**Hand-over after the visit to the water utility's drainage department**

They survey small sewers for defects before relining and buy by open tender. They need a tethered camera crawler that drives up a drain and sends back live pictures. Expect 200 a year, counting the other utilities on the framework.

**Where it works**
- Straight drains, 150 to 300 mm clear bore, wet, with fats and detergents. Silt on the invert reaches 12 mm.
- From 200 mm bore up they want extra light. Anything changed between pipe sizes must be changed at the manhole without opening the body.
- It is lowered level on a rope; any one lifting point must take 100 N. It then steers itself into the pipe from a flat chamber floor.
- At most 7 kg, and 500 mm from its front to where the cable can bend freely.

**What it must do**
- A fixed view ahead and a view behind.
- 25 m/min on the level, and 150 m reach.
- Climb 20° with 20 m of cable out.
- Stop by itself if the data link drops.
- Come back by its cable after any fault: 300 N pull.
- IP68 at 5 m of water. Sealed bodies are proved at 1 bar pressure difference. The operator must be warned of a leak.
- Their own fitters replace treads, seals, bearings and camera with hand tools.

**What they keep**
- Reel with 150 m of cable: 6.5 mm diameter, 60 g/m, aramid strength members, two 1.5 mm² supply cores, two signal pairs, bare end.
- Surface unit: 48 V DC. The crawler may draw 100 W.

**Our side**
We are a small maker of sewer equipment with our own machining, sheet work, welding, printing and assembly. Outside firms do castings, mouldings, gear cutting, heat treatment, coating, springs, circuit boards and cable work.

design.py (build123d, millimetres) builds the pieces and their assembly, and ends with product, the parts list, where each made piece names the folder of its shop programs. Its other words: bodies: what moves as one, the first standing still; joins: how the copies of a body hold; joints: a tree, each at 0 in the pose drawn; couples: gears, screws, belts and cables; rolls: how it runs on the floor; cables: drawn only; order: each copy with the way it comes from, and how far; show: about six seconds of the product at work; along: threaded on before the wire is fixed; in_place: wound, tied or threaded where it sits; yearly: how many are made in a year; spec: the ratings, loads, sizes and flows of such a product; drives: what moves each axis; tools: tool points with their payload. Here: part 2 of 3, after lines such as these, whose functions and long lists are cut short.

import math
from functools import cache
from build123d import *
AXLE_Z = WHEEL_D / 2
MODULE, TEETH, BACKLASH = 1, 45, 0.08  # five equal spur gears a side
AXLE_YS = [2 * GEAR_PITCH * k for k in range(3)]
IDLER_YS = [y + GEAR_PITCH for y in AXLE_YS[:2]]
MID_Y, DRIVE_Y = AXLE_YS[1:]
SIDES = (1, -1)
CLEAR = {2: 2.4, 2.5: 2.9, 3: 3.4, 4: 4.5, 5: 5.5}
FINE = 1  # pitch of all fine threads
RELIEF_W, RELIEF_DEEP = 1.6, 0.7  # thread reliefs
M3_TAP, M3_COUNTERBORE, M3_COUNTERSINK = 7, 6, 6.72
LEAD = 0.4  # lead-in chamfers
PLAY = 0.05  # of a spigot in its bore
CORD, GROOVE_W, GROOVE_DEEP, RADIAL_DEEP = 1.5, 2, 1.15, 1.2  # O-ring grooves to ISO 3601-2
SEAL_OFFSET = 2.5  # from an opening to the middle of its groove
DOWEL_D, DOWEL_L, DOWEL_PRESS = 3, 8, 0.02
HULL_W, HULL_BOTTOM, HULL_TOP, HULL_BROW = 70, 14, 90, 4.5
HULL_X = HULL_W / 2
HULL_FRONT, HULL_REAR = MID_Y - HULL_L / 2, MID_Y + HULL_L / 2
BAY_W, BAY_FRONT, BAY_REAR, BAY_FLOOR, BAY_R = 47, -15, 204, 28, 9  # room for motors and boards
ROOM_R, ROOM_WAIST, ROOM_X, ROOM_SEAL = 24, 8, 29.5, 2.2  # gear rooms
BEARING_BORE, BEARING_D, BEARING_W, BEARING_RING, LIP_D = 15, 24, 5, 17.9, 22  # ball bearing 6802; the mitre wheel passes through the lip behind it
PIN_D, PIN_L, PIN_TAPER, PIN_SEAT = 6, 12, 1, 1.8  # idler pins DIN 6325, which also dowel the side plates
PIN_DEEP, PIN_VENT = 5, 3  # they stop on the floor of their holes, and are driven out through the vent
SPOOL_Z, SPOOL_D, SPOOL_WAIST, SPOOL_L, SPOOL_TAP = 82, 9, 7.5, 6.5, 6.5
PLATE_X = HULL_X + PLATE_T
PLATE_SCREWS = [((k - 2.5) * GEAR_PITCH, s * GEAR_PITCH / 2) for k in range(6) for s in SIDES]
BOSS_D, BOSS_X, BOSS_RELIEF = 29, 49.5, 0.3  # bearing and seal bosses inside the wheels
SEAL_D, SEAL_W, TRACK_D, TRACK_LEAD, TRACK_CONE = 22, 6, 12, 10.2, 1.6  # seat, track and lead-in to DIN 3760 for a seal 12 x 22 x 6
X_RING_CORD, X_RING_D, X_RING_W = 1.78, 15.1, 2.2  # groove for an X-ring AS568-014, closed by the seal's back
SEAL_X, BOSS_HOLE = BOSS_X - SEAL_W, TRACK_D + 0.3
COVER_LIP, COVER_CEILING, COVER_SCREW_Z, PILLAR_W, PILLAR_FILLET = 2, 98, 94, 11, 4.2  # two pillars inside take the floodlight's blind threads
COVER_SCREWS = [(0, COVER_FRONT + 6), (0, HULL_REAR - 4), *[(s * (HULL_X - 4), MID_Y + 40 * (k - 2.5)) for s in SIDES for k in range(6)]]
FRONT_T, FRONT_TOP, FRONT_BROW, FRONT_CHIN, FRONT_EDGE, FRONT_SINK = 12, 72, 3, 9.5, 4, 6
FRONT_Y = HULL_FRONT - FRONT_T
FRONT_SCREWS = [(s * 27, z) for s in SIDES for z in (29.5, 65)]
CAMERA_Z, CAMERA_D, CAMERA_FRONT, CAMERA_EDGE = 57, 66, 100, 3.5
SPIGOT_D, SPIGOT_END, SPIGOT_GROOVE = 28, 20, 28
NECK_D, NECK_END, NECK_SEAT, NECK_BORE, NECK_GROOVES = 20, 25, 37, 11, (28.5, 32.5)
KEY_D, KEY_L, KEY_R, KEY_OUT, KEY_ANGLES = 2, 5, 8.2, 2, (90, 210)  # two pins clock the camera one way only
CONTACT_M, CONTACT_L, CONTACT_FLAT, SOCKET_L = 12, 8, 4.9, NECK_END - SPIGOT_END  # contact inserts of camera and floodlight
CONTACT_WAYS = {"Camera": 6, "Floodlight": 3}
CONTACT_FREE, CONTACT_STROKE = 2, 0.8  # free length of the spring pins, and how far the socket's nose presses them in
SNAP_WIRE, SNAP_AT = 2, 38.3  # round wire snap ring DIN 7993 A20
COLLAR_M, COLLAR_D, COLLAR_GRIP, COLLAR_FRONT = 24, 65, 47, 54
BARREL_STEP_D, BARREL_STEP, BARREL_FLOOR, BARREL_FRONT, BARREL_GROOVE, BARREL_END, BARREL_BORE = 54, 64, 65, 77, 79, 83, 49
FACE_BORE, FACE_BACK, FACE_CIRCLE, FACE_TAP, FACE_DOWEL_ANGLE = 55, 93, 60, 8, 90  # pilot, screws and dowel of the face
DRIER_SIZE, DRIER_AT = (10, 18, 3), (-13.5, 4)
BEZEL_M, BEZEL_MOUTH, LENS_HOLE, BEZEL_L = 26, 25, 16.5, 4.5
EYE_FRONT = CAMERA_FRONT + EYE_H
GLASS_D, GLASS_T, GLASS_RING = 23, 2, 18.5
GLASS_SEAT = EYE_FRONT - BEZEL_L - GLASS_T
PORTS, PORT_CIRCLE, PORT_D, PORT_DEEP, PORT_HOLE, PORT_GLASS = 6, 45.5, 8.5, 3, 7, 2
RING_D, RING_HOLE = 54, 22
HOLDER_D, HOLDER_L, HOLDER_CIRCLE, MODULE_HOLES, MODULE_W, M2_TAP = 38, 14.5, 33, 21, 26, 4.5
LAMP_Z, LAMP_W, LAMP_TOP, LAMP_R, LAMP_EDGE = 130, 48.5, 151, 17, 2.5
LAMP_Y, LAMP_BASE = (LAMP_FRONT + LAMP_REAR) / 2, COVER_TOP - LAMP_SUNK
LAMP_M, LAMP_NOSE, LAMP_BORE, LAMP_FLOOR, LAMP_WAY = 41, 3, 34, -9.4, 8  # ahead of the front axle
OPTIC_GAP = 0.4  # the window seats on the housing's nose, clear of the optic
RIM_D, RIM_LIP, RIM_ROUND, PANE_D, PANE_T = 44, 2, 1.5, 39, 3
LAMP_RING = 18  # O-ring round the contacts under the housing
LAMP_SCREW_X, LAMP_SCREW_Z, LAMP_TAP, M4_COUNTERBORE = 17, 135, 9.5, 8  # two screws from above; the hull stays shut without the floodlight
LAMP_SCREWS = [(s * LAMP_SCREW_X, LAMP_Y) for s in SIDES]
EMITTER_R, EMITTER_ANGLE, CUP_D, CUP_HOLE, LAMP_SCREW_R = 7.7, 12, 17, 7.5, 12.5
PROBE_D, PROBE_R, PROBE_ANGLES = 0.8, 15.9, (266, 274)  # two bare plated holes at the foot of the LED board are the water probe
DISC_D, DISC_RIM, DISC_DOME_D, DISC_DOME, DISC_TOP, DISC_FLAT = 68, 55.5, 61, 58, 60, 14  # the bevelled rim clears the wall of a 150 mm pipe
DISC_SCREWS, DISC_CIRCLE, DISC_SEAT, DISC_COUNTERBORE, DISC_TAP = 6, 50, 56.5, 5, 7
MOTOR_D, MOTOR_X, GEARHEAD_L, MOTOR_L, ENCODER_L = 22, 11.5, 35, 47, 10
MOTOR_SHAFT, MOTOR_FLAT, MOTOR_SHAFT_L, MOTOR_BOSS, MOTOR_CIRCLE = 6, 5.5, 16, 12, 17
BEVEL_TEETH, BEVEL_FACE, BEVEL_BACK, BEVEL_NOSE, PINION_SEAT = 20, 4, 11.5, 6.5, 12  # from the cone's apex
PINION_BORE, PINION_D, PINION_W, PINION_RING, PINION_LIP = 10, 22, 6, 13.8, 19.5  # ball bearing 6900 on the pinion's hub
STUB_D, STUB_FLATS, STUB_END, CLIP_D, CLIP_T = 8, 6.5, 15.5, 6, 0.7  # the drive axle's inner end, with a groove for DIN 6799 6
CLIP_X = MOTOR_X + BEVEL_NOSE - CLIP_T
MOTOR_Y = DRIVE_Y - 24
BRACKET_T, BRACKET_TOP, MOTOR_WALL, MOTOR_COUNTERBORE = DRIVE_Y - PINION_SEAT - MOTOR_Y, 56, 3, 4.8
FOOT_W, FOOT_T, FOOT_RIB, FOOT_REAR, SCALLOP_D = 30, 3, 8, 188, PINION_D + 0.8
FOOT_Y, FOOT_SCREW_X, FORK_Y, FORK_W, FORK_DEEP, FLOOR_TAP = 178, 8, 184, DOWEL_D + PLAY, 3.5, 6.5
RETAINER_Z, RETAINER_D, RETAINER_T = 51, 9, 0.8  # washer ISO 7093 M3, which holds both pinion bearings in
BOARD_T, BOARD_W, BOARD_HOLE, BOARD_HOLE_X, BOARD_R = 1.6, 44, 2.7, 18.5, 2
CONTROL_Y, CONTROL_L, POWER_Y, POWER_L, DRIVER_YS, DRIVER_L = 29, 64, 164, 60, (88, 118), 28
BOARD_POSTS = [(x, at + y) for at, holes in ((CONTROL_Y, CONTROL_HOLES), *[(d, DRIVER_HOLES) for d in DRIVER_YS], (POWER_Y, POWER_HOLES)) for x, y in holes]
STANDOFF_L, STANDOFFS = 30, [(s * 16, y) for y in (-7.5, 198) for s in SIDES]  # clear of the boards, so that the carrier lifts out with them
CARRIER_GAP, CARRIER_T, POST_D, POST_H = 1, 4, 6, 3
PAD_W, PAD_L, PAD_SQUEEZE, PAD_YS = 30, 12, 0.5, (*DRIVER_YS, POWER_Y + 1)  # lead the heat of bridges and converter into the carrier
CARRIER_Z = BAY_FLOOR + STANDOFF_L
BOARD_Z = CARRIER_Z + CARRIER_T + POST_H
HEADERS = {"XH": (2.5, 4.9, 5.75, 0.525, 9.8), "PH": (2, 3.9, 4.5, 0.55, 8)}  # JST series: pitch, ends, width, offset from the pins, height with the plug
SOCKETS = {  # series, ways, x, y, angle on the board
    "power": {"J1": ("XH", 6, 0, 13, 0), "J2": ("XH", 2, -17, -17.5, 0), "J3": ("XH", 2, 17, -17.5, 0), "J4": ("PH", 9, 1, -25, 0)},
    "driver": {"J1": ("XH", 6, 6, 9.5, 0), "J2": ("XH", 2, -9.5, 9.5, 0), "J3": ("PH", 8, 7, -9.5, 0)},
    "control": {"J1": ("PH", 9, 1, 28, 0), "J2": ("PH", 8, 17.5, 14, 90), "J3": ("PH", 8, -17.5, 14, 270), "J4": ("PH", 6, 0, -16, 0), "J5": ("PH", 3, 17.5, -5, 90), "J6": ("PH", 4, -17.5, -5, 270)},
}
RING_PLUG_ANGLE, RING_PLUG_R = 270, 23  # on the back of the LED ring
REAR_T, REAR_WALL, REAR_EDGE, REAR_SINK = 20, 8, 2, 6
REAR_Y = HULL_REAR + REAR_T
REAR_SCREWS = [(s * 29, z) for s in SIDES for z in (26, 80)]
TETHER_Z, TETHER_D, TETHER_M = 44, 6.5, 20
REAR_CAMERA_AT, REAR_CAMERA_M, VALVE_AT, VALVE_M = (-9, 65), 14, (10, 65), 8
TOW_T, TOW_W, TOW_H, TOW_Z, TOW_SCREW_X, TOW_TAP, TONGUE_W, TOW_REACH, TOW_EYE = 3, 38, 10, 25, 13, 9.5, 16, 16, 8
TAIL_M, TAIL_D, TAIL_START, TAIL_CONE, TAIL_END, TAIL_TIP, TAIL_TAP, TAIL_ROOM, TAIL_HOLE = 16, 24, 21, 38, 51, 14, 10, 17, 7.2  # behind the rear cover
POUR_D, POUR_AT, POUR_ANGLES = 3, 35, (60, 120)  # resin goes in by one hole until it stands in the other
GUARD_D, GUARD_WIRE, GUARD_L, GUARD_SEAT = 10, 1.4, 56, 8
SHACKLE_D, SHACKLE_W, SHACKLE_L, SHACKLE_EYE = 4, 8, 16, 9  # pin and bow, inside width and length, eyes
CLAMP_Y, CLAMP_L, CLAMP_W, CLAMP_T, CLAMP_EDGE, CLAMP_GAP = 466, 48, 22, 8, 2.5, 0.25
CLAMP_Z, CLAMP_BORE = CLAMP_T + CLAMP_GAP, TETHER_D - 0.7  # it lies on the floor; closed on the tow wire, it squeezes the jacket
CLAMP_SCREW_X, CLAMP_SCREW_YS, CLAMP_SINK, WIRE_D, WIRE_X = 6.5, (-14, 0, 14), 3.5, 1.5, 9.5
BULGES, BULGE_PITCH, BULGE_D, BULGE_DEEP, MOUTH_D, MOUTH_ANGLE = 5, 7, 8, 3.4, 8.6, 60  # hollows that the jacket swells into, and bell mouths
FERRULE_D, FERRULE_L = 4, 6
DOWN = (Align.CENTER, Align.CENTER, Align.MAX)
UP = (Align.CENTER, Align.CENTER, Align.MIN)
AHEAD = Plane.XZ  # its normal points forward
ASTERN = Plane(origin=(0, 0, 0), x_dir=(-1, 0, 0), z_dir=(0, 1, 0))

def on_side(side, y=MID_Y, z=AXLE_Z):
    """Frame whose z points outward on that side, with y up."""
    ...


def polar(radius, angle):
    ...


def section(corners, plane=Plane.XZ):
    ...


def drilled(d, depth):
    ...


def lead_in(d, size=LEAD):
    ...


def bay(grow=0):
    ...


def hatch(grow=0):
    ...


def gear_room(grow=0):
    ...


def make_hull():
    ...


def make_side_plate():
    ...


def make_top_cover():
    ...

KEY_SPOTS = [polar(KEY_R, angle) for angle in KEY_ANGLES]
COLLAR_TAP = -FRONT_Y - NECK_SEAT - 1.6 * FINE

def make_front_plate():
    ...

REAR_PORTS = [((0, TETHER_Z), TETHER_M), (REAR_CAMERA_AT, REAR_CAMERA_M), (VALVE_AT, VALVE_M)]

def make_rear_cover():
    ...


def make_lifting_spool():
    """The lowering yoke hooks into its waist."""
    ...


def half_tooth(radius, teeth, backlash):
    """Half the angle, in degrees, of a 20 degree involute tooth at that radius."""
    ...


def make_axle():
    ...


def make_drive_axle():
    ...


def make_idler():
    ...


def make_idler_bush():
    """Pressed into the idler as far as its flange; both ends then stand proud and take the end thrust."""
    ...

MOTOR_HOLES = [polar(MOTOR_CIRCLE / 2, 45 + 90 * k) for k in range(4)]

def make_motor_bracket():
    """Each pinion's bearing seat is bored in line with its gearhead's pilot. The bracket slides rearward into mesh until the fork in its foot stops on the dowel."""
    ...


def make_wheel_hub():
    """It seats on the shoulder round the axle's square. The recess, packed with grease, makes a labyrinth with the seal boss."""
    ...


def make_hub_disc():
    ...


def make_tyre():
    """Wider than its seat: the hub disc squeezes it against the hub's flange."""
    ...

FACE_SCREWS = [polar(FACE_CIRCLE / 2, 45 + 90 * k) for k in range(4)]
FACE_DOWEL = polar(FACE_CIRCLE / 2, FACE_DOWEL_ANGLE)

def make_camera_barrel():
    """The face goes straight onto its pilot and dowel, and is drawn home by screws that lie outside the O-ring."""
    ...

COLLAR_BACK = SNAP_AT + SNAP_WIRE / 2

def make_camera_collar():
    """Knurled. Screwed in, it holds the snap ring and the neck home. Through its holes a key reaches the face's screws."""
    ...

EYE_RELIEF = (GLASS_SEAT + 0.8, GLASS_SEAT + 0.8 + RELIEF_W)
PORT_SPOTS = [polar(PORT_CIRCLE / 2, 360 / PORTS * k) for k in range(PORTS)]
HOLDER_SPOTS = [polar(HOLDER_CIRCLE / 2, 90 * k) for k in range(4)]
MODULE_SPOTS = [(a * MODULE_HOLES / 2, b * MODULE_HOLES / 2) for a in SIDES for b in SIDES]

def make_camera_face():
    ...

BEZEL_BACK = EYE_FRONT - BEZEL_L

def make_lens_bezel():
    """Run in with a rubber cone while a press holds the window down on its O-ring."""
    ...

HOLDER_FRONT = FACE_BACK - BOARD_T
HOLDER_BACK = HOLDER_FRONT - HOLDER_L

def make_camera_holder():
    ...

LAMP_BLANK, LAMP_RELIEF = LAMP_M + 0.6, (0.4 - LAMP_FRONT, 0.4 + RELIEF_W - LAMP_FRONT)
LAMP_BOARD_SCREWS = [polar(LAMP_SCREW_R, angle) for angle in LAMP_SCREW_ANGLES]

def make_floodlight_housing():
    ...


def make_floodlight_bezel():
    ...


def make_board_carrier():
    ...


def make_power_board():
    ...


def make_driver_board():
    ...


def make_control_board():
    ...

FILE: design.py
M2_HOLE, FLOOD_BOARD_D = 2.2, LAMP_BORE - 0.4
EMITTERS = [polar(EMITTER_R, EMITTER_ANGLE + 120 * k) for k in range(3)]


def make_ring_board():
    with BuildPart() as board:
        with BuildSketch():
            Circle(RING_D / 2)
            Circle(RING_HOLE / 2, mode=Mode.SUBTRACT)
            with Locations(HOLDER_SPOTS):
                Circle(M2_HOLE / 2, mode=Mode.SUBTRACT)
        extrude(amount=BOARD_T)
    return board.part


def make_floodlight_board():
    with BuildPart() as board:
        with BuildSketch():
            Circle(FLOOD_BOARD_D / 2)
            with Locations([polar(PROBE_R, angle) for angle in PROBE_ANGLES]):
                Circle(PROBE_D / 2, mode=Mode.SUBTRACT)
            with Locations(LAMP_BOARD_SCREWS):
                Circle(M2_HOLE / 2, mode=Mode.SUBTRACT)
        extrude(amount=BOARD_T)
    return board.part


# ---- Tether fittings
TONGUE_Z = TOW_Z - TOW_H / 2 - 2 * TOW_T


def make_tow_eye():
    """Its leg stands on y = 0; the tongue is bent rearward with an inner radius of one thickness."""
    foot = TOW_Z - TOW_H / 2
    with BuildPart() as eye:
        with BuildSketch(AHEAD):
            with Locations((0, TOW_Z)):
                RectangleRounded(TOW_W, TOW_H, TOW_T)
                with GridLocations(2 * TOW_SCREW_X, 0, 2, 1):
                    Circle(CLEAR[4] / 2, mode=Mode.SUBTRACT)
        extrude(amount=-TOW_T)
        with BuildSketch(Plane.XY.offset(foot)):
            with Locations((0, TOW_T / 2)):
                Rectangle(TONGUE_W, TOW_T)
        revolve(axis=Axis((0, 2 * TOW_T, foot), (1, 0, 0)), revolution_arc=90)
        with BuildSketch(Plane.XY.offset(TONGUE_Z)):
            with Locations((0, TOW_T + TOW_REACH / 2)):
                Rectangle(TONGUE_W, TOW_REACH - 2 * TOW_T)
            with Locations((0, TOW_REACH)):
                Circle(TONGUE_W / 2)
                Circle(TOW_EYE / 2, mode=Mode.SUBTRACT)
        extrude(amount=TOW_T)
    return eye.part


TAIL_OUTSIDE = [(TAIL_D / 2, TAIL_START, 0.8), (TAIL_D / 2, TAIL_CONE), (TAIL_TIP / 2, TAIL_END)]
POUR_HOLES = [Rot(0, 0, angle) * Pos(TAIL_D / 2, 0, POUR_AT) * Rot(0, 90, 0) for angle in POUR_ANGLES]


def make_plug_tail():
    """Its room is poured full of resin, which seals the jacket, the cores and the plug's thread, and anchors the aramid fibres."""
    with BuildPart() as tail:
        revolve(section([(0, TAIL_START), *TAIL_OUTSIDE, (0, TAIL_END)]), Axis.Z)
        with Locations((0, 0, TAIL_END)):
            drilled(GUARD_D + 0.1, GUARD_SEAT)
            drilled(TAIL_HOLE, TAIL_END - TAIL_START)
        with Locations(Pos(0, 0, TAIL_START) * Rot(180, 0, 0)):
            drilled(TAIL_M, TAIL_TAP)
            drilled(TAIL_M - FINE, TAIL_ROOM)
        with Locations(POUR_HOLES):
            drilled(POUR_D, TAIL_D / 2)
    return tail.part


def make_bend_guard():
    """A coil spring, potted at one end, that bends with the tether."""
    with BuildPart() as guard:
        Cylinder(GUARD_D / 2, GUARD_L, align=UP)
        Cylinder(GUARD_D / 2 - GUARD_WIRE, GUARD_L, align=UP, mode=Mode.SUBTRACT)
    return guard.part


CLAMP_SPOTS = {s: [(s * CLAMP_SCREW_X, y) for y in CLAMP_SCREW_YS] for s in SIDES}
BULGE_YS = [BULGE_PITCH * (k - (BULGES - 1) / 2) for k in range(BULGES)]
MOUTH_DEEP = MOUTH_D / 2 / math.tan(math.radians(MOUTH_ANGLE / 2))


def make_tether_clamp():
    """One of two equal halves. The ribs between their hollows press the jacket onto the aramid; the tow wire's ferrules bear on their rear end."""
    with BuildPart() as half:
        with Locations((0, 0, CLAMP_T)):
            Box(CLAMP_W, CLAMP_L, CLAMP_T, align=DOWN)
        chamfer(half.edges().group_by(Axis.Z)[-1], CLAMP_EDGE)
        with BuildSketch(Plane.XZ):
            with Locations((0, -CLAMP_GAP)):
                Circle(CLAMP_BORE / 2)
            with Locations([(s * WIRE_X, -CLAMP_GAP) for s in SIDES]):
                Circle(WIRE_D / 2)
        extrude(amount=CLAMP_L, both=True, mode=Mode.SUBTRACT)
        with Locations([(0, y, BULGE_DEEP - CLAMP_GAP - BULGE_D / 2) for y in BULGE_YS]):
            Sphere(BULGE_D / 2, rotation=(90, 0, 0), mode=Mode.SUBTRACT)
        with Locations([Pos(0, s * CLAMP_L / 2, -CLAMP_GAP) * Rot(s * 90, 0, 0) for s in SIDES]):
            Cone(MOUTH_D / 2, 0, MOUTH_DEEP, align=UP, mode=Mode.SUBTRACT)
        with Locations([(x, y, CLAMP_T) for x, y in CLAMP_SPOTS[1]]):
            drilled(M3_COUNTERBORE, CLAMP_SINK)
            drilled(CLEAR[3], CLAMP_T)
        with Locations([(x, y, CLAMP_T) for x, y in CLAMP_SPOTS[-1]]):
            drilled(3, CLAMP_T)
    return half.part


# ---- Bought pieces
CAP_HEADS = {2: (3.8, 1.5), 2.5: (4.5, 2), 3: (5.5, 2.5), 4: (7, 3)}  # ISO 4762: head, key
BUTTON_HEADS = {2.5: (4.7, 1.4, 1.5), 3: (5.7, 1.65, 2), 4: (7.6, 2.2, 2.5), 5: (9.5, 2.75, 3)}  # ISO 7380: head, height, key


def hex_socket(key, top, depth):
    with BuildSketch(Plane.XY.offset(top)) as sketch:
        RegularPolygon(key / 2, 6, major_radius=False)
    extrude(sketch.sketch, -depth, mode=Mode.SUBTRACT)


def make_cap_screw(m, length):
    head, key = CAP_HEADS[m]
    with BuildPart() as screw:
        revolve(section([(0, -length), (m / 2, -length, 0.12 * m), (m / 2, 0), (head / 2, 0), (head / 2, m, 0.1 * m), (0, m)]), Axis.Z)
        hex_socket(key, m, 0.55 * m)
    return screw.part


def make_button_screw(m, length):
    head, height, key = BUTTON_HEADS[m]
    with BuildPart() as screw:
        with BuildSketch(Plane.XZ):
            with BuildLine():
                Polyline((0.2 * head, height), (0, height), (0, -length), (0.38 * m, -length), (m / 2, 0.12 * m - length), (m / 2, 0), (head / 2, 0), (head / 2, 0.15 * height))
                RadiusArc((0.2 * head, height), (head / 2, 0.15 * height), 0.6 * head)
            make_face()
        revolve(axis=Axis.Z)
        hex_socket(key, height, 0.6 * height)
    return screw.part


def make_plate_screw():
    with BuildPart() as screw:
        revolve(section([(0, -8), (1.5, -8, 0.3), (1.5, 1.5 - M3_COUNTERSINK / 2), (M3_COUNTERSINK / 2, 0), (0, 0)]), Axis.Z)
        hex_socket(2, 0, 1.3)
    return screw.part


def make_retainer():
    with BuildPart() as washer:
        Cylinder(RETAINER_D / 2, RETAINER_T, align=UP)
        Cylinder(1.6, RETAINER_T, align=UP, mode=Mode.SUBTRACT)
    return washer.part


def make_idler_pin():
    """Its tapered end lies on z = 0."""
    with BuildPart() as pin:
        revolve(section([(0, 0), (PIN_D / 2 - 0.3, 0), (PIN_D / 2, PIN_TAPER), (PIN_D / 2, PIN_L, 0.3), (0, PIN_L)]), Axis.Z)
    return pin.part


def make_pin(d, length):
    with BuildPart() as pin:
        Cylinder(d / 2, length, align=UP)
        chamfer(pin.edges().filter_by(GeomType.CIRCLE), 0.3)
    return pin.part


def make_glass(d, thickness):
    with BuildPart() as glass:
        Cylinder(d / 2, thickness, align=UP)
    return glass.part


def make_o_ring(bore):
    with BuildPart() as ring:
        Torus((bore + CORD) / 2, CORD / 2)
    return ring.part


def make_laid_ring(outline):
    """A plain O-ring as it lies in a shaped groove."""
    path = outline.faces()[0].outer_wire()
    with BuildPart() as ring:
        with BuildSketch(Plane(origin=path @ 0, z_dir=path % 0)):
            Circle(CORD / 2)
        sweep(path=path)
    return ring.part


def make_inner_ring(bore, outside, width):
    with BuildPart() as ring:
        revolve(section([(bore / 2, 0, 0.3), (outside / 2, 0), (outside / 2, width), (bore / 2, width, 0.3)]), Axis.Z)
    return ring.part


def make_outer_ring(inside, lip, outside, width):
    inner, race = inside / 2 + 0.1, lip / 2 - 0.2
    with BuildPart() as ring:
        revolve(section([(inner, 0.3), (race, 0.3), (race, 0), (outside / 2, 0, 0.3), (outside / 2, width, 0.3), (race, width), (race, width - 0.3), (inner, width - 0.3)]), Axis.Z)
    return ring.part


def make_shaft_seal():
    """Its short sprung lip opens toward z = 0 and the water, which presses it shut; the rubber jacket is oversize."""
    shaft, bore = TRACK_D / 2, SEAL_D / 2 + 0.1
    lip = [(shaft + 0.3, SEAL_W), (shaft + 0.3, SEAL_W - 0.6), (shaft + 0.9, SEAL_W - 1.2), (shaft, 2.8), (shaft, 2.4), (shaft + 1, 1.6), (shaft + 1.9, 1.6), (shaft + 1.9, SEAL_W - 1.5)]
    with BuildPart() as seal:
        revolve(section([(bore - 1.2, SEAL_W - 1.5), (bore - 1.2, 0), (bore, 0), (bore, SEAL_W, 0.5), *lip]), Axis.Z)
    return seal.part


def make_x_ring():
    """It holds the hull's gas. The room between it and the lip seal is filled with grease."""
    lobe = X_RING_CORD / 5
    with BuildPart() as ring:
        with BuildSketch(Plane.XZ):
            with Locations(((TRACK_D + X_RING_D) / 4, 0)):
                Rectangle(X_RING_CORD - 2 * lobe, X_RING_CORD - 2 * lobe)
                with GridLocations(X_RING_CORD - 2 * lobe, X_RING_CORD - 2 * lobe, 2, 2):
                    Circle(lobe)
        revolve(axis=Axis.Z)
    return ring.part


def make_bevel_clip():
    with BuildPart() as clip:
        with BuildSketch():
            Circle(CLIP_D)
            Circle(CLIP_D / 2, mode=Mode.SUBTRACT)
            with Locations((0, -CLIP_D)):
                Rectangle(0.88 * CLIP_D, 2 * CLIP_D, mode=Mode.SUBTRACT)
        extrude(amount=CLIP_T)
    return clip.part


WIRE_SNAP_RING_D = 20  # shaft (A) or bore (B)
WIRE_SNAP_RING_WIRE = 2  # wire diameter
WIRE_SNAP_RING_GAP = 4  # gap between the ends, in the groove, about


def make_wire_snap_ring_ring():
    gap = math.degrees(2 * math.asin(WIRE_SNAP_RING_GAP / WIRE_SNAP_RING_D))
    with BuildPart() as ring:
        Torus(WIRE_SNAP_RING_D / 2, WIRE_SNAP_RING_WIRE / 2, major_angle=360 - gap, rotation=(0, 0, gap / 2))
    return ring.part


@cache
def mitre_gear():
    """Toothed cone of a straight mitre gear, with its apex at the origin and its body toward +z."""
    pitch_r = MODULE * BEVEL_TEETH / 2
    cone = pitch_r * math.sqrt(2)
    spur_teeth, toe = 2 * cone / MODULE, 1 - BEVEL_FACE / cone
    tip, root = [(pitch_r + h * MODULE / math.sqrt(2), pitch_r - h * MODULE / math.sqrt(2)) for h in (1, -1.25)]
    flank = [polar(cone + h * MODULE, 180 / spur_teeth - half_tooth(cone + h * MODULE, spur_teeth, BACKLASH)) for h in (-1.25, 0, 1.2)]

    def gap_outline(size):
        left, right = [[Vector(u / math.sqrt(2), s * v, 2 * pitch_r - u / math.sqrt(2)) * size for u, v in flank] for s in SIDES]
        return Wire([Edge.make_three_point_arc(*left), Edge.make_line(left[2], right[2]), Edge.make_three_point_arc(*right[::-1]), Edge.make_line(right[0], left[0])])

    with BuildPart() as gear:
        revolve(section([(0, root[1] * toe), (root[0] * toe, root[1] * toe), (tip[0] * toe, tip[1] * toe), tip, (2 * pitch_r - BEVEL_BACK, BEVEL_BACK), (0, BEVEL_BACK)]), Axis.Z)
        with PolarLocations(0, BEVEL_TEETH):
            add(Solid.make_loft([gap_outline(0.6), gap_outline(1.1)], ruled=True), mode=Mode.SUBTRACT)
    return gear.part


def make_bevel_wheel():
    with BuildPart() as wheel:
        add(mitre_gear(), rotation=(0, 0, 180 / BEVEL_TEETH))
        with Locations((0, 0, BEVEL_NOSE)):
            Cylinder(CLIP_D - 0.5, BEVEL_BACK - BEVEL_NOSE - 1, align=UP)
        with BuildSketch():
            Circle(STUB_D / 2)
            Rectangle(STUB_D + 1, STUB_FLATS, mode=Mode.INTERSECT)
        extrude(amount=BEVEL_BACK, mode=Mode.SUBTRACT)
    return wheel.part


def make_bevel_pinion():
    """The flat of its bore carries the torque. The bearing on its hub takes the tooth load, and its shoulder sets the mesh."""
    hub, end = PINION_BORE / 2 + 0.005, PINION_SEAT + PINION_W
    with BuildPart() as pinion:
        add(mitre_gear())
        revolve(section([(0, BEVEL_BACK), (PINION_RING / 2 - 0.4, BEVEL_BACK), (PINION_RING / 2 - 0.4, PINION_SEAT), (hub, PINION_SEAT), (hub, end, LEAD), (0, end)]), Axis.Z)
        with BuildSketch():
            Circle(MOTOR_SHAFT / 2)
            with Locations((0, MOTOR_FLAT)):
                Rectangle(MOTOR_SHAFT, MOTOR_SHAFT, mode=Mode.SUBTRACT)
        extrude(amount=end, mode=Mode.SUBTRACT)
    return pinion.part


def make_gearhead():
    """Its face lies on z = 0 and the shaft points to +z."""
    with BuildPart() as head:
        Cylinder(MOTOR_D / 2, GEARHEAD_L, align=DOWN)
        chamfer(head.edges().filter_by(GeomType.CIRCLE), LEAD)
        Cylinder(MOTOR_BOSS / 2 - 0.01, 2, align=UP)
        with Locations(MOTOR_HOLES):
            drilled(2.5, 5)
        with Locations((0, 0, 2)):
            drilled(MOTOR_SHAFT + 0.1, 12)
    return head.part


def make_motor():
    with BuildPart() as motor:
        with Locations((0, 0, -GEARHEAD_L)):
            Cylinder(MOTOR_D / 2, MOTOR_L, align=DOWN)
        chamfer(motor.edges().filter_by(GeomType.CIRCLE), LEAD)
        with Locations((0, 0, -GEARHEAD_L - MOTOR_L)):
            Cylinder(MOTOR_D / 2 - 1, ENCODER_L, align=DOWN)
        with Locations((0, MOTOR_D / 2 - 1, -GEARHEAD_L - MOTOR_L - ENCODER_L / 2)):
            Box(14, 6, 5)  # six-way plug
    return motor.part


def make_motor_shaft():
    with BuildPart() as shaft:
        with Locations((0, 0, MOTOR_SHAFT_L)):
            Cylinder(MOTOR_SHAFT / 2, MOTOR_SHAFT_L + 10, align=DOWN)
        chamfer(shaft.edges().group_by(Axis.Z)[-1], LEAD)
        with Locations((0, MOTOR_FLAT, MOTOR_SHAFT_L)):
            Box(MOTOR_SHAFT, MOTOR_SHAFT, 12, align=DOWN, mode=Mode.SUBTRACT)
    return shaft.part


HEXAGON_STANDOFF_MALE_M = 3  # both threads, major diameter
HEXAGON_STANDOFF_MALE_PITCH = 0.5  # thread pitch
HEXAGON_STANDOFF_MALE_L = 30  # length of the hexagon, the height that it gives
HEXAGON_STANDOFF_MALE_STUD = 6  # stud length
HEXAGON_STANDOFF_MALE_AF = 5.5  # width across flats
HEXAGON_STANDOFF_MALE_DEPTH = 6  # female thread depth


def make_hexagon_standoff_male_standoff():
    up, down = (Align.CENTER, Align.CENTER, Align.MIN), (Align.CENTER, Align.CENTER, Align.MAX)
    with BuildPart() as standoff:
        Cylinder(0.59 * HEXAGON_STANDOFF_MALE_AF, HEXAGON_STANDOFF_MALE_L, align=up)
        chamfer(standoff.edges().filter_by(GeomType.CIRCLE), 0.08 * HEXAGON_STANDOFF_MALE_AF)  # turned ends, which cut the hexagon's corners
        with BuildSketch():
            RegularPolygon(HEXAGON_STANDOFF_MALE_AF / 2, 6, major_radius=False, rotation=30)
        extrude(amount=HEXAGON_STANDOFF_MALE_L, mode=Mode.INTERSECT)
        with Locations((0, 0, HEXAGON_STANDOFF_MALE_L)):
            Cylinder(HEXAGON_STANDOFF_MALE_M / 2, HEXAGON_STANDOFF_MALE_DEPTH, align=down, mode=Mode.SUBTRACT)  # female thread, at its major diameter
        Cylinder(HEXAGON_STANDOFF_MALE_M / 2 - 0.65 * HEXAGON_STANDOFF_MALE_PITCH, 1.5 * HEXAGON_STANDOFF_MALE_PITCH, align=down)  # undercut
        with Locations((0, 0, -1.5 * HEXAGON_STANDOFF_MALE_PITCH)):
            Cylinder(HEXAGON_STANDOFF_MALE_M / 2, HEXAGON_STANDOFF_MALE_STUD - 1.5 * HEXAGON_STANDOFF_MALE_PITCH, align=down)  # stud
        chamfer(standoff.edges().group_by(Axis.Z)[0], 0.6 * HEXAGON_STANDOFF_MALE_PITCH)
    return standoff.part


def make_desiccant(width, length, height):
    with BuildPart() as pack:
        Box(width, length, height, align=UP)
        fillet(pack.edges().filter_by(Axis.Z), height / 3)
    return pack.part


def make_thermal_pad():
    with BuildPart() as pad:
        Box(PAD_W, PAD_L, POST_H + PAD_SQUEEZE, align=UP)
    return pad.part


def make_plug(series, ways):
    """Shrouded header with the lead's keyed plug in it; the origin is the middle of its row of pins."""
    pitch, ends, width, offset, height = HEADERS[series]
    length = pitch * (ways - 1) + ends
    with BuildPart() as plug:
        with Locations((0, -offset)):
            Box(length, width, 0.72 * height, align=UP)
            Box(length - 1.6, width - 1.6, height, align=UP)
    return plug.part


def make_led():
    with BuildPart() as led:
        Box(3.45, 3.45, 0.7, align=UP)
        with Locations((0, 0, 0.7)):
            Sphere(1.5, arc_size1=0, align=UP)
    return led.part


OPTIC_H = LAMP_NOSE - LAMP_FLOOR - BOARD_T - OPTIC_GAP


def make_triple_optic():
    with BuildPart() as optic:
        with Locations(EMITTERS):
            Cone(CUP_HOLE / 2 + 0.8, CUP_D / 2, OPTIC_H - 1.5, align=UP)
        with Locations([(x, y, OPTIC_H) for x, y in EMITTERS]):
            Cylinder(CUP_D / 2, 1.5, align=DOWN)
            drilled(CUP_HOLE, OPTIC_H)
    return optic.part


def make_optic_holder():
    with BuildPart() as holder:
        Cylinder(LAMP_BORE / 2 - 0.1, OPTIC_H, align=UP)
        Cylinder(LAMP_BORE / 2 - 0.7, OPTIC_H - 1.5, align=UP, mode=Mode.SUBTRACT)
        with Locations(EMITTERS):
            Cylinder(CUP_D / 2, OPTIC_H, align=UP, mode=Mode.SUBTRACT)
    return holder.part


def make_camera_module():
    """Sensor board with its M12 lens; the board's front lies on z = 0."""
    length = GLASS_SEAT - HOLDER_BACK - 0.5
    with BuildPart() as module:
        Box(MODULE_W, MODULE_W, BOARD_T, align=DOWN)
        with Locations(MODULE_SPOTS):
            drilled(M2_HOLE, BOARD_T)
        Box(15, 15, 4, align=UP)
        revolve(section([(0, 4), (7, 4), (7, length - 6), (6, length - 6), (6, length - 4), (7.9, length - 4), (7.9, length), (5, length), (3, length - 1), (0, length - 0.5)]), Axis.Z)
        with Locations((0, 0, -BOARD_T)):
            Box(7, 4, 3, align=DOWN)  # keyed plug, entered from the side
    return module.part


def make_contact_plug(ways):
    """Insert with one spring pin for each ring of the socket. The free tips would lie on z = 0; they are drawn pressed in. Gas passes along its flat."""
    with BuildPart() as plug:
        with Locations((0, 0, CONTACT_FREE)):
            Cylinder((CONTACT_M - PLAY) / 2, CONTACT_L, align=UP)
            with Locations((-CONTACT_FLAT - CONTACT_M / 2, 0)):
                Box(CONTACT_M, CONTACT_M, CONTACT_L, align=UP, mode=Mode.SUBTRACT)
            with Locations([polar(4.5 * k / (ways - 1) + 0.3, 700 * k / (ways - 1)) for k in range(ways)]):
                Cylinder(0.3, CONTACT_FREE - CONTACT_STROKE, align=DOWN)
    return plug.part


def make_contact_socket():
    """Glass-sealed bulkhead insert with concentric contacts on its nose, which work at any angle of its thread, and a seal under its flange, which lies on z = 0."""
    with BuildPart() as socket:
        Cylinder(CONTACT_M / 2, SOCKET_L, align=UP)
        Cylinder(CONTACT_M / 2 - 0.6, SOCKET_L + CONTACT_STROKE, align=UP)
        with BuildSketch():
            RegularPolygon(7.5, 6, major_radius=False)
        extrude(amount=-3)
    return socket.part


def make_tether_socket():
    """Its sealing flange lies on z = 0."""
    with BuildPart() as socket:
        revolve(section([(0, -12), (TETHER_M / 2, -12, 0.6), (TETHER_M / 2, 0), (13, 0), (13, 3), (11, 3), (11, 13, 0.6), (7, 13), (7, 3), (0, 3)]), Axis.Z)
        with Locations([(s * 17, 0, 0) for s in SIDES]):
            Box(10, 20, 3, align=UP, mode=Mode.SUBTRACT)  # spanner flats
    return socket.part


def make_tether_plug():
    end = TAIL_START + TAIL_TAP - 2
    with BuildPart() as plug:
        revolve(section([(0, 3), (6.95, 3, 0.6), (6.95, 13), (10, 13), (10, 15), (9, 15), (9, TAIL_START), (TAIL_M / 2, TAIL_START), (TAIL_M / 2, end, 0.6), (0, end)]), Axis.Z)
    return plug.part


def make_coupling_nut():
    with BuildPart() as nut:
        revolve(section([(11, 5), (13.5, 5, 0.8), (13.5, 19, 0.8), (9.1, 19), (9.1, 15), (11, 15)]), Axis.Z)
        with PolarLocations(14, 24):
            Cylinder(1, 20, align=UP, mode=Mode.SUBTRACT)  # finger grip
    return nut.part


SLEEVE_START, SLEEVE_END = TAIL_START + TAIL_ROOM - 2, TAIL_END - GUARD_SEAT + GUARD_L + 4


def make_tether_sleeve():
    """Keeps the jacket off the plug tail and the coils of the bend guard."""
    with BuildPart() as sleeve:
        with Locations((0, 0, SLEEVE_START)):
            Cylinder(TAIL_HOLE / 2 - 0.02, SLEEVE_END - SLEEVE_START, align=UP)
            Cylinder(TETHER_D / 2, SLEEVE_END - SLEEVE_START, align=UP, mode=Mode.SUBTRACT)
    return sleeve.part


def make_potting():
    start, step, end = TAIL_START + TAIL_TAP - 2, TAIL_START + TAIL_TAP, TAIL_START + TAIL_ROOM
    core, sleeve = (TAIL_M - FINE) / 2, TAIL_HOLE / 2 - 0.02
    with BuildPart() as resin:
        revolve(section([(0, start), (TAIL_M / 2, start), (TAIL_M / 2, step), (core, step), (core, end), (sleeve, end), (sleeve, SLEEVE_START), (0, SLEEVE_START)]), Axis.Z)
        with Locations([hole * Pos(0, 0, -0.2) for hole in POUR_HOLES]):
            Cylinder(POUR_D / 2, TAIL_D / 2 - core + 1, align=DOWN)
        with Locations((0, 0, end)):
            drilled(TETHER_D, end - start)
    return resin.part


SHACKLE_END = SHACKLE_W / 2 + SHACKLE_D


def make_shackle_pin():
    """Its countersunk head lies flush, so that nothing snags in the pipe."""
    with BuildPart() as pin:
        revolve(section([(0, -SHACKLE_END), (SHACKLE_D / 2, -SHACKLE_END, LEAD), (SHACKLE_D / 2, SHACKLE_END - 1.2), (SHACKLE_D / 2 + 1.2, SHACKLE_END), (0, SHACKLE_END)]), Axis.Z)
        hex_socket(2.5, SHACKLE_END, 2)
    return pin.part


def make_shackle():
    """Its pin lies on the z axis, and the bow points along x."""
    leg, straight = (SHACKLE_W + SHACKLE_D) / 2, SHACKLE_D / 2 + SHACKLE_L - SHACKLE_W / 2
    with BuildPart() as bow:
        with BuildLine(Plane.XZ) as path:
            Line((0, leg), (straight, leg))
            ThreePointArc((straight, leg), (straight + leg, 0), (straight, -leg))
            Line((straight, -leg), (0, -leg))
        with BuildSketch(Plane.YZ):
            with Locations((0, leg)):
                Circle(SHACKLE_D / 2 - 0.1)
        sweep(path=path.line)
        with Locations([(0, 0, s * leg) for s in SIDES]):
            Cylinder(SHACKLE_EYE / 2, SHACKLE_D)
        with Locations((0, 0, SHACKLE_END)):
            drilled(SHACKLE_D, 2 * SHACKLE_END)
            drilled(SHACKLE_D + 0.1, SHACKLE_D)
            lead_in(SHACKLE_D, 1.2)
    return bow.part


def make_ferrule():
    with BuildPart() as ferrule:
        Cylinder(FERRULE_D / 2, FERRULE_L, align=UP)
        Cylinder(WIRE_D / 2, FERRULE_L, align=UP, mode=Mode.SUBTRACT)
    return ferrule.part


def make_rear_camera():
    with BuildPart() as camera:
        revolve(section([(0, -18), (REAR_CAMERA_M / 2, -18, 0.6), (REAR_CAMERA_M / 2, 0), (8.5, 0), (8.5, 5, 0.8), (6.5, 5), (6.5, 3.5), (0, 3.5)]), Axis.Z)
    return camera.part


def make_rear_window():
    with BuildPart() as window:
        with Locations((0, 0, 3.5)):
            Cylinder(6.5, 1, align=UP)
    return window.part


VALVE_STEM = 7.7  # tyre valve thread 8V1


def make_fill_valve():
    with BuildPart() as valve:
        revolve(section([(0, -REAR_WALL), (VALVE_M / 2, -REAR_WALL, 0.6), (VALVE_M / 2, 0), (VALVE_STEM / 2, 0), (VALVE_STEM / 2, 13), (0, 13)]), Axis.Z)
        with BuildSketch():
            RegularPolygon(5.5, 6, major_radius=False)
        extrude(amount=4)
    return valve.part


def make_valve_cap():
    with BuildPart() as cap:
        revolve(section([(VALVE_STEM / 2, 6), (5, 6), (5, 15, 1), (0, 15), (0, 13), (VALVE_STEM / 2, 13)]), Axis.Z)
    return cap.part


# ---- Places
STATIONS = [(side, y) for side in SIDES for y in AXLE_YS]
AXLES = [on_side(side, y) for side, y in STATIONS]
IDLERS = [on_side(side, y) for side in SIDES for y in IDLER_YS]
DRIVE_AXLES = [on_side(side, DRIVE_Y) for side in SIDES]
FLANKS = [on_side(side) for side in SIDES]
SPOOLS = [on_side(side, y, SPOOL_Z) * Pos(0, 0, HULL_X) for side in SIDES for y in IDLER_YS]
BEARINGS = [axle * Pos(0, 0, x) for x in (ROOM_X - BEARING_W, HULL_X) for axle in AXLES]
MOTORS = [Pos(s * MOTOR_X, MOTOR_Y, AXLE_Z) * ASTERN.location for s in SIDES]
PINIONS = [Pos(s * MOTOR_X, DRIVE_Y, AXLE_Z) * AHEAD.location for s in SIDES]
PINION_BEARINGS = [p * Pos(0, 0, PINION_SEAT) for p in PINIONS]
RETAINER = Pos(0, MOTOR_Y + BRACKET_T, RETAINER_Z) * ASTERN.location
CAMERA = Pos(0, 0, CAMERA_Z) * AHEAD.location
LAMP = Pos(0, 0, LAMP_Z) * AHEAD.location
TETHER, REAR_CAMERA, VALVE = [Pos(x, REAR_Y, z) * ASTERN.location for (x, z), m in REAR_PORTS]
CLAMPS = [Pos(0, CLAMP_Y, CLAMP_Z) * Rot(0, angle, 0) * Pos(0, 0, CLAMP_GAP) for angle in (0, 180)]
SHACKLE_Y, SHACKLE_Z = REAR_Y + TOW_REACH + (TOW_EYE - SHACKLE_D) / 2, TONGUE_Z + TOW_T / 2
SHACKLE = Location(Plane(origin=(0, SHACKLE_Y, SHACKLE_Z), x_dir=(0, 1, 0), z_dir=(0, 0, -1)))
BOARDS = {
    "Power board-1": ("power", Pos(0, POWER_Y, BOARD_Z)),
    "Driver board-1": ("driver", Pos(0, DRIVER_YS[0], BOARD_Z)),
    "Driver board-2": ("driver", Pos(0, DRIVER_YS[1], BOARD_Z) * Rot(0, 0, 180)),
    "Control board-1": ("control", Pos(0, CONTROL_Y, BOARD_Z)),
}
PLUGS = {(board, ref): (series, ways, place * Pos(x, y, BOARD_T) * Rot(0, 0, angle)) for board, (kind, place) in BOARDS.items() for ref, (series, ways, x, y, angle) in SOCKETS[kind].items()}
FLIP = Rot(180, 0, 0)
RING_PLUG = ("Ring board-1", "J1")
PLUGS[RING_PLUG] = ("PH", 2, CAMERA * Pos(*polar(RING_PLUG_R, RING_PLUG_ANGLE), HOLDER_FRONT) * FLIP)
SUNK = GROOVE_DEEP / 2  # an O-ring's middle below the face that it seals


def plugs(series, ways):
    plug = make_plug(series, ways)
    return [place * plug for *kind, place in PLUGS.values() if kind == [series, ways]]


def each(places, piece):
    return [place * piece for place in places]


if __name__ == "__main__":
    assembly = Compound(children=[
        Location() * make_hull(),  # Hull-1
        Location() * make_top_cover(),  # Top cover-1
        Location() * make_front_plate(),  # Front plate-1
        Location() * make_rear_cover(),  # Rear cover-1
        *each(FLANKS, make_side_plate()),  # Side plate
        *each([f * Pos(0, 0, HULL_X - SUNK) for f in FLANKS], make_laid_ring(gear_room(ROOM_SEAL))),  # Side O-ring
        Pos(0, 0, HULL_TOP - SUNK) * make_laid_ring(bay(SEAL_OFFSET)),  # Top O-ring-1
        ASTERN.offset(HULL_REAR - SUNK).location * make_laid_ring(hatch(SEAL_OFFSET)),  # Rear O-ring-1
        CAMERA * Pos(0, 0, SPIGOT_GROOVE + GROOVE_W / 2) * make_o_ring(25.5),  # Front O-ring-1
        *each([f * Pos(u, v, PLATE_X) for f in FLANKS for u, v in PLATE_SCREWS], make_plate_screw()),  # Plate screw
        *each([Pos(x, y, COVER_SCREW_Z) for x, y in COVER_SCREWS], make_cap_screw(3, 10)),  # Cover screw

        *each([Pos(x, FRONT_Y + FRONT_SINK, z) * AHEAD.location for x, z in FRONT_SCREWS], make_cap_screw(3, 12)),  # Front screw
        *each([Pos(x, REAR_Y - REAR_SINK, z) * ASTERN.location for x, z in REAR_SCREWS], make_cap_screw(3, 20)),  # Rear screw
        *each(SPOOLS, make_lifting_spool()),  # Lifting spool
        *each([s * Pos(0, 0, SPOOL_L) for s in SPOOLS], make_button_screw(5, 12)),  # Spool screw
        *each([on_side(side, y) for side, y in STATIONS if y != DRIVE_Y], make_axle()),  # Axle
        *each(DRIVE_AXLES, make_drive_axle()),  # Drive axle
        *each(BEARINGS, make_inner_ring(BEARING_BORE, BEARING_RING, BEARING_W)),  # Bearing inner ring
        *each(BEARINGS, make_outer_ring(BEARING_RING, LIP_D, BEARING_D, BEARING_W)),  # Bearing outer ring
        *each([a * Pos(0, 0, SEAL_X - X_RING_W / 2) for a in AXLES], make_x_ring()),  # X-ring
        *each([a * Pos(0, 0, BOSS_X) * FLIP for a in AXLES], make_shaft_seal()),  # Shaft seal
        *each(IDLERS, make_idler()),  # Idler
        *each(IDLERS, make_idler_bush()),  # Idler bush
        *each([i * Pos(0, 0, ROOM_X - PIN_DEEP) for i in IDLERS], make_idler_pin()),  # Idler pin
        *each([a * Pos(0, 0, MOTOR_X) for a in DRIVE_AXLES], make_bevel_wheel()),  # Bevel wheel
        *each([a * Pos(0, 0, CLIP_X) for a in DRIVE_AXLES], make_bevel_clip()),  # Bevel clip
        *each(PINIONS, make_bevel_pinion()),  # Bevel pinion
        *each(PINION_BEARINGS, make_inner_ring(PINION_BORE, PINION_RING, PINION_W)),  # Pinion bearing inner ring
        *each(PINION_BEARINGS, make_outer_ring(PINION_RING, PINION_LIP, PINION_D, PINION_W)),  # Pinion bearing outer ring
        RETAINER * make_retainer(),  # Retainer washer-1
        RETAINER * Pos(0, 0, RETAINER_T) * make_button_screw(3, 6),  # Retainer screw-1
        *each(MOTORS, make_gearhead()),  # Gearhead
        *each(MOTORS, make_motor()),  # Motor
        *each(MOTORS, make_motor_shaft()),  # Motor shaft
        Location() * make_motor_bracket(),  # Motor bracket-1
        *each([m * Pos(x, y, MOTOR_WALL) for m in MOTORS for x, y in MOTOR_HOLES], make_cap_screw(2.5, 6)),  # Motor screw
        *each([Pos(s * FOOT_SCREW_X, FOOT_Y, BAY_FLOOR + FOOT_T) for s in SIDES], make_cap_screw(3, 8)),  # Bracket screw
        Pos(0, FORK_Y, BAY_FLOOR + FOOT_T - DOWEL_L) * make_pin(DOWEL_D, DOWEL_L),  # Bracket dowel-1
        *each(AXLES, make_wheel_hub()),  # Wheel hub
        *each(AXLES, make_tyre()),  # Tyre
        *each(AXLES, make_hub_disc()),  # Hub disc
        *each([w * Rot(0, 0, 360 / DISC_SCREWS * k) * Pos(DISC_CIRCLE / 2, 0, DISC_SEAT) for w in AXLES for k in range(DISC_SCREWS)], make_cap_screw(2.5, 8)),  # Disc screw
        *each([a * Pos(0, 0, DISC_TOP) for a in AXLES], make_button_screw(5, 10)),  # Wheel screw
        CAMERA * make_camera_barrel(),  # Camera barrel-1
        CAMERA * make_camera_collar(),  # Camera collar-1
        CAMERA * Pos(0, 0, SNAP_AT) * make_wire_snap_ring_ring(),  # Snap ring-1
        *each([CAMERA * Pos(0, 0, start + GROOVE_W / 2) for start in NECK_GROOVES], make_o_ring(17.5)),  # Neck O-ring
        *each([CAMERA * Pos(x, y, NECK_END + KEY_OUT - KEY_L) for x, y in KEY_SPOTS], make_pin(KEY_D, KEY_L)),  # Key pin
        CAMERA * Pos(0, 0, NECK_END) * make_contact_plug(CONTACT_WAYS["Camera"]),  # Camera plug-1
        CAMERA * Pos(0, 0, SPIGOT_END) * make_contact_socket(),  # Camera socket-1
        CAMERA * make_camera_face(),  # Camera face-1
        CAMERA * Pos(0, 0, BARREL_GROOVE + GROOVE_W / 2) * make_o_ring(52.5),  # Face O-ring-1
        CAMERA * Pos(*FACE_DOWEL, BARREL_FRONT - KEY_OUT) * make_pin(KEY_D, KEY_L),  # Face dowel-1
        *each([CAMERA * Pos(x, y, BARREL_STEP) * FLIP for x, y in FACE_SCREWS], make_cap_screw(2.5, 20)),  # Face screw
        CAMERA * Pos(*DRIER_AT, BARREL_FLOOR) * make_desiccant(*DRIER_SIZE),  # Camera drier-1
        CAMERA * make_lens_bezel(),  # Lens bezel-1
        CAMERA * Pos(0, 0, GLASS_SEAT) * make_glass(GLASS_D, GLASS_T),  # Lens window-1
        CAMERA * Pos(0, 0, GLASS_SEAT - SUNK) * make_o_ring(GLASS_RING),  # Lens O-ring-1
        *each([CAMERA * Pos(x, y, CAMERA_FRONT - PORT_DEEP) for x, y in PORT_SPOTS], make_glass(PORT_D - 0.1, PORT_GLASS)),  # Port window
        CAMERA * Pos(0, 0, HOLDER_FRONT) * make_ring_board(),  # Ring board-1
        *each([CAMERA * Pos(0, 0, FACE_BACK) * Rot(0, 0, 360 / PORTS * k) * Pos(PORT_CIRCLE / 2, 0) for k in range(PORTS)], make_led()),  # Ring LED
        CAMERA * make_camera_holder(),  # Camera holder-1
        *each([CAMERA * Pos(x, y, HOLDER_BACK) * FLIP for x, y in HOLDER_SPOTS], make_cap_screw(2, 20)),  # Holder screw
        CAMERA * Pos(0, 0, HOLDER_BACK) * make_camera_module(),  # Camera module-1
        *each([CAMERA * Pos(x, y, HOLDER_BACK - BOARD_T) * FLIP for x, y in MODULE_SPOTS], make_cap_screw(2, 6)),  # Module screw
        LAMP * make_floodlight_housing(),  # Floodlight housing-1
        LAMP * make_floodlight_bezel(),  # Floodlight bezel-1
        LAMP * Pos(0, 0, LAMP_NOSE) * make_glass(PANE_D, PANE_T),  # Floodlight window-1
        LAMP * Pos(0, 0, LAMP_NOSE - SUNK) * make_o_ring(LAMP_BORE + 0.5),  # Window O-ring-1
        LAMP * Pos(0, 0, LAMP_FLOOR) * make_floodlight_board(),  # Floodlight board-1
        *each([LAMP * Pos(0, 0, LAMP_FLOOR + BOARD_T) * Rot(0, 0, EMITTER_ANGLE + 120 * k) * Pos(EMITTER_R, 0) for k in range(3)], make_led()),  # Flood LED
        *each([LAMP * Pos(x, y, LAMP_FLOOR + BOARD_T) for x, y in LAMP_BOARD_SCREWS], make_cap_screw(2, 6)),  # LED board screw
        LAMP * Pos(0, 0, LAMP_FLOOR + BOARD_T) * make_triple_optic(),  # Triple optic-1
        LAMP * Pos(0, 0, LAMP_FLOOR + BOARD_T) * make_optic_holder(),  # Optic holder-1
        Pos(0, LAMP_Y, LAMP_BASE + SUNK) * make_o_ring(LAMP_RING),  # Floodlight O-ring-1
        *each([Pos(x, y, LAMP_SCREW_Z) for x, y in LAMP_SCREWS], make_cap_screw(4, 40)),  # Floodlight screw
        Pos(0, LAMP_Y, LAMP_BASE) * make_contact_plug(CONTACT_WAYS["Floodlight"]),  # Floodlight plug-1
        Pos(0, LAMP_Y, COVER_CEILING) * make_contact_socket(),  # Floodlight socket-1
        *each([Pos(x, y, BAY_FLOOR) for x, y in STANDOFFS], make_hexagon_standoff_male_standoff()),  # Standoff
        Pos(0, CONTROL_Y, BAY_FLOOR) * make_desiccant(36, 30, 12),  # Desiccant-1
        Pos(0, 0, CARRIER_Z) * make_board_carrier(),  # Board carrier-1
        *each([Pos(x, y, CARRIER_Z + CARRIER_T) for x, y in STANDOFFS], make_button_screw(3, 8)),  # Carrier screw
        *each([Pos(0, y, CARRIER_Z + CARRIER_T) for y in PAD_YS], make_thermal_pad()),  # Thermal pad
        BOARDS["Power board-1"][1] * make_power_board(),  # Power board-1
        *each([place for kind, place in BOARDS.values() if kind == "driver"], make_driver_board()),  # Driver board
        BOARDS["Control board-1"][1] * make_control_board(),  # Control board-1
        *each([Pos(x, y, BOARD_Z + BOARD_T) for x, y in BOARD_POSTS], make_button_screw(2.5, 8)),  # Board screw
        *plugs("XH", 2),  # XH2 plug
        *plugs("XH", 6),  # XH6 plug
        *plugs("PH", 2),  # PH2 plug
        *plugs("PH", 3),  # PH3 plug
        *plugs("PH", 4),  # PH4 plug
        *plugs("PH", 6),  # PH6 plug
        *plugs("PH", 8),  # PH8 plug
        *plugs("PH", 9),  # PH9 plug
        REAR_CAMERA * make_rear_camera(),  # Rear camera-1
        REAR_CAMERA * make_rear_window(),  # Rear window-1
        VALVE * make_fill_valve(),  # Fill valve-1
        VALVE * make_valve_cap(),  # Valve cap-1
        Pos(0, REAR_Y, 0) * make_tow_eye(),  # Tow eye-1
        *each([Pos(s * TOW_SCREW_X, REAR_Y + TOW_T, TOW_Z) * ASTERN.location for s in SIDES], make_button_screw(4, 10)),  # Tow screw
        TETHER * make_tether_socket(),  # Tether socket-1
        TETHER * make_tether_plug(),  # Tether plug-1
        TETHER * make_coupling_nut(),  # Coupling nut-1
        TETHER * make_plug_tail(),  # Plug tail-1
        TETHER * Pos(0, 0, TAIL_END - GUARD_SEAT) * make_bend_guard(),  # Bend guard-1
        TETHER * make_tether_sleeve(),  # Tether sleeve-1
        TETHER * make_potting(),  # Potting-1
        SHACKLE * make_shackle(),  # Shackle-1
        SHACKLE * make_shackle_pin(),  # Shackle pin-1
        *each([Pos(s * WIRE_X, CLAMP_Y + CLAMP_L / 2, CLAMP_Z) * ASTERN.location for s in SIDES], make_ferrule()),  # Ferrule
        *each(CLAMPS, make_tether_clamp()),  # Tether clamp
        *each([c * Pos(x, y, CLAMP_T - CLAMP_SINK) for c in CLAMPS for x, y in CLAMP_SPOTS[1]], make_cap_screw(3, 12)),  # Clamp screw
    ])


# ---- The product
def copies(name, first, last=None):
    """Names of the copies first to last, or of the first so many."""
    return [f"{name}-{k}" for k in (range(first, last + 1) if last else range(1, first + 1))]


def thread(male, d, start, end, pitch=FINE, at=(0, 0)):
    return {"male": male, "d": d, "pitch": pitch, "from": [*at, start], "to": [*at, end]}


def made(name, material, finish, **more):
    return {name: {"folder": name.lower().replace(" ", "_"), "material": material, "finish": finish, **more}}


def screws(**sizes):
    return {name.replace("_", " "): {"bought": size, "material": "stainless steel 316", "finish": "stainless steel"} for name, size in sizes.items()}


def o_ring(bore):
    return {"bought": f"ORING {bore:g}x{CORD}", "material": "rubber NBR", "finish": "black rubber"}


def laid_ring(outline):
    bore = round(outline.faces()[0].outer_wire().length / math.pi - CORD)
    return {"bought": f"nitrile O-ring, {bore} bore, {CORD} cord, laid in its groove", "material": "rubber NBR", "finish": "black rubber"}


def unit(name, material, finish, grams, *threads):
    return {"bought": name, "material": material, "finish": finish, "grams": grams, **({"threads": list(threads)} if threads else {})}


def put(names, way, travel, **more):
    return {"put": [names] if isinstance(names, str) else names, "from": list(way), "travel": travel, **more}


def group(name, first, *steps):
    return {"group": name, "steps": [{"put": [first] if isinstance(first, str) else first}, *steps]}


def lead(d, finish, *corners, radius=None):
    """A cable through these corners, each rounded to the bend radius."""
    corners = [Vector(c) for c in corners]
    ways = [(b - a).normalized() for a, b in zip(corners, corners[1:])]
    points = [(corners[0], ways[0])]
    for corner, before, after in zip(corners[1:], ways, ways[1:]):
        bend, turn = radius or 3.3 * d, math.radians(before.get_angle(after))
        if turn < 1e-6:
            points.append((corner, before))
            continue
        reach, middle = bend * math.tan(turn / 2), corner + (after - before).normalized() * bend * (1 / math.cos(turn / 2) - 1)
        points += [(corner - before * reach, before), (middle, (before + after).normalized()), (corner + after * reach, after)]
    points.append((corners[-1], ways[-1]))
    return {"d": d, "finish": finish, "through": [["hull", [round(v, 2) for v in p], [round(v, 3) for v in way]] for p, way in points]}


def plug_top(board, ref):
    series, ways, place = PLUGS[board, ref]
    return tuple((place * Pos(0, -HEADERS[series][3], HEADERS[series][4])).position)


def over(start, end, z):
    """Corners of a lead that rises from one plug, runs at height z and comes down on another."""
    return start, (*start[:2], z), (*end[:2], z), end


def plug_name(key):
    series, ways, place = PLUGS[key]
    return f"{series}{ways} plug-{[k for k, p in PLUGS.items() if p[:2] == (series, ways)].index(key) + 1}"


ALUMINIUM, STAINLESS = "aluminium 6061-T6", "stainless steel 304"
SILVER, WARM = "#d4d5d8 anodised aluminium", "#b9b2a8 anodised aluminium"
GEARMOTOR = "precision planetary gear motor 22 mm with high-power gearbox 64:1, 24 V, 20 W, 110 rpm, 1.2 N m, 1.8 N m briefly, 1.1 A, encoder"
CONNECTOR = "underwater circular connector, 6 pins, 60 V, 5 A, IP68"
OPTIC = "triple LED optic 34 mm with holder"
REAR_VIEW = "sealed rear-view camera M14 with LED ring, 12 V, 1.5 W, IP68"
D_SHACKLE = "D-shackle 4 mm with a flush socket pin, stainless, 150 kg"
FILL = "tyre-type fill valve M8 x 1 with sealing cap"
UPWARD, DOWNWARD, FORWARD, REARWARD = (0, 0, 1), (0, 0, -1), (0, -1, 0), (0, 1, 0)
HANDS = ("left", "right")
WHEEL_NAMES = [f"{hand} {place} wheel" for hand in HANDS for place in ("front", "middle", "rear")]
IDLER_NAMES = [f"{hand} {place} idler" for hand in HANDS for place in ("front", "rear")]
AXLE_COPIES = ["Axle-1", "Axle-2", "Drive axle-1", "Axle-3", "Axle-4", "Drive axle-2"]
POWER, DRIVER_1, DRIVER_2, CONTROL = BOARDS
CAMERA_PINS_Y = -NECK_END - CONTACT_L - CONTACT_FREE
LOOP_Y = SHACKLE_Y + SHACKLE_D / 2 + SHACKLE_L - WIRE_D / 2
GUARD_END = REAR_Y + TAIL_END - GUARD_SEAT + GUARD_L


def wheel_parts(k):
    return [f"Wheel hub-{k}", f"Tyre-{k}", f"Hub disc-{k}", *copies("Disc screw", DISC_SCREWS * (k - 1) + 1, DISC_SCREWS * k)]


def wheel_steps(k, way):
    hub, tyre, cap, *fixings = wheel_parts(k)
    return [group(f"wheel {k}", hub, put(tyre, way, 25), put(cap, way, 15), put(fixings, way, 15)), put(f"@wheel {k}", way, 30)]


def bearing(k, name="Bearing"):
    return [f"{name} outer ring-{k}", f"{name} inner ring-{k}"]


def side_steps(n):
    out, axles, idlers = (SIDES[n], 0, 0), range(3 * n + 1, 3 * n + 4), (2 * n + 1, 2 * n + 2)
    inward = (-SIDES[n], 0, 0)
    mitre = [put(f"Bevel wheel-{n + 1}", inward, 15), put(f"Bevel clip-{n + 1}", UPWARD, 15)]
    return [
        put([f"Idler pin-{k}" for k in idlers], out, 20),
        *[step for k in axles for step in (group(f"axle {k}", AXLE_COPIES[k - 1], put(bearing(k), inward, 20), put(bearing(k + 6), out, 30), *(mitre if k == axles[-1] else [])), put(f"@axle {k}", out, 30))],
        *[step for k in idlers for step in (group(f"idler {k}", f"Idler-{k}", put(f"Idler bush-{k}", out, 10)), put(f"@idler {k}", out, 30))],
        put(f"Side O-ring-{n + 1}", out, 30),
        put(f"Side plate-{n + 1}", out, 30),
        put(copies("Plate screw", 12 * n + 1, 12 * n + 12), out, 15),
        put([f"X-ring-{k}" for k in axles], out, 20),
        put([f"Shaft seal-{k}" for k in axles], out, 20),
        put([f"Lifting spool-{k}" for k in idlers], out, 15),
        put([f"Spool screw-{k}" for k in idlers], out, 20),
    ]


def board_steps(board):
    return [group(board.lower(), board, put([plug_name(key) for key in PLUGS if key[0] == board], UPWARD, 15)), put("@" + board.lower(), UPWARD, 40)]


product = {
    "name": "Pipe inspection crawler",
    "yearly": 200,
    "pieces": {
        **made("Hull", ALUMINIUM, WARM),
        **made("Top cover", ALUMINIUM, SILVER),
        **made("Front plate", ALUMINIUM, WARM, threads=[{"male": False, "d": COLLAR_M, "pitch": FINE, "from": [0, FRONT_Y, CAMERA_Z], "to": [0, FRONT_Y + COLLAR_TAP, CAMERA_Z]}]),
        **made("Rear cover", ALUMINIUM, WARM),
        **made("Side plate", ALUMINIUM, WARM),
        **made("Lifting spool", "stainless steel 303", "stainless steel"),
        **made("Axle", "stainless steel 420", "stainless steel"),
        **made("Drive axle", "stainless steel 420", "stainless steel"),
        **made("Idler", "stainless steel 420", "stainless steel"),
        **made("Idler bush", "phosphor bronze", "bronze"),
        **made("Motor bracket", ALUMINIUM, "aluminium"),
        **made("Wheel hub", ALUMINIUM, SILVER),
        **made("Hub disc", ALUMINIUM, SILVER),
        **made("Tyre", "rubber NBR", "black rubber"),
        **made("Camera barrel", ALUMINIUM, SILVER),
        **made("Camera collar", "stainless steel 303", "stainless steel", threads=[thread(True, COLLAR_M, COLLAR_BACK, COLLAR_GRIP - RELIEF_W)]),
        **made("Camera face", ALUMINIUM, SILVER, threads=[thread(False, BEZEL_M, EYE_RELIEF[1], EYE_FRONT)]),
        **made("Lens bezel", "stainless steel 303", "polished stainless steel", threads=[thread(True, BEZEL_M, BEZEL_BACK, EYE_FRONT)]),
        **made("Camera holder", ALUMINIUM, "aluminium"),
        **made("Floodlight housing", ALUMINIUM, SILVER, threads=[thread(True, LAMP_M, LAMP_RELIEF[1], LAMP_NOSE)]),
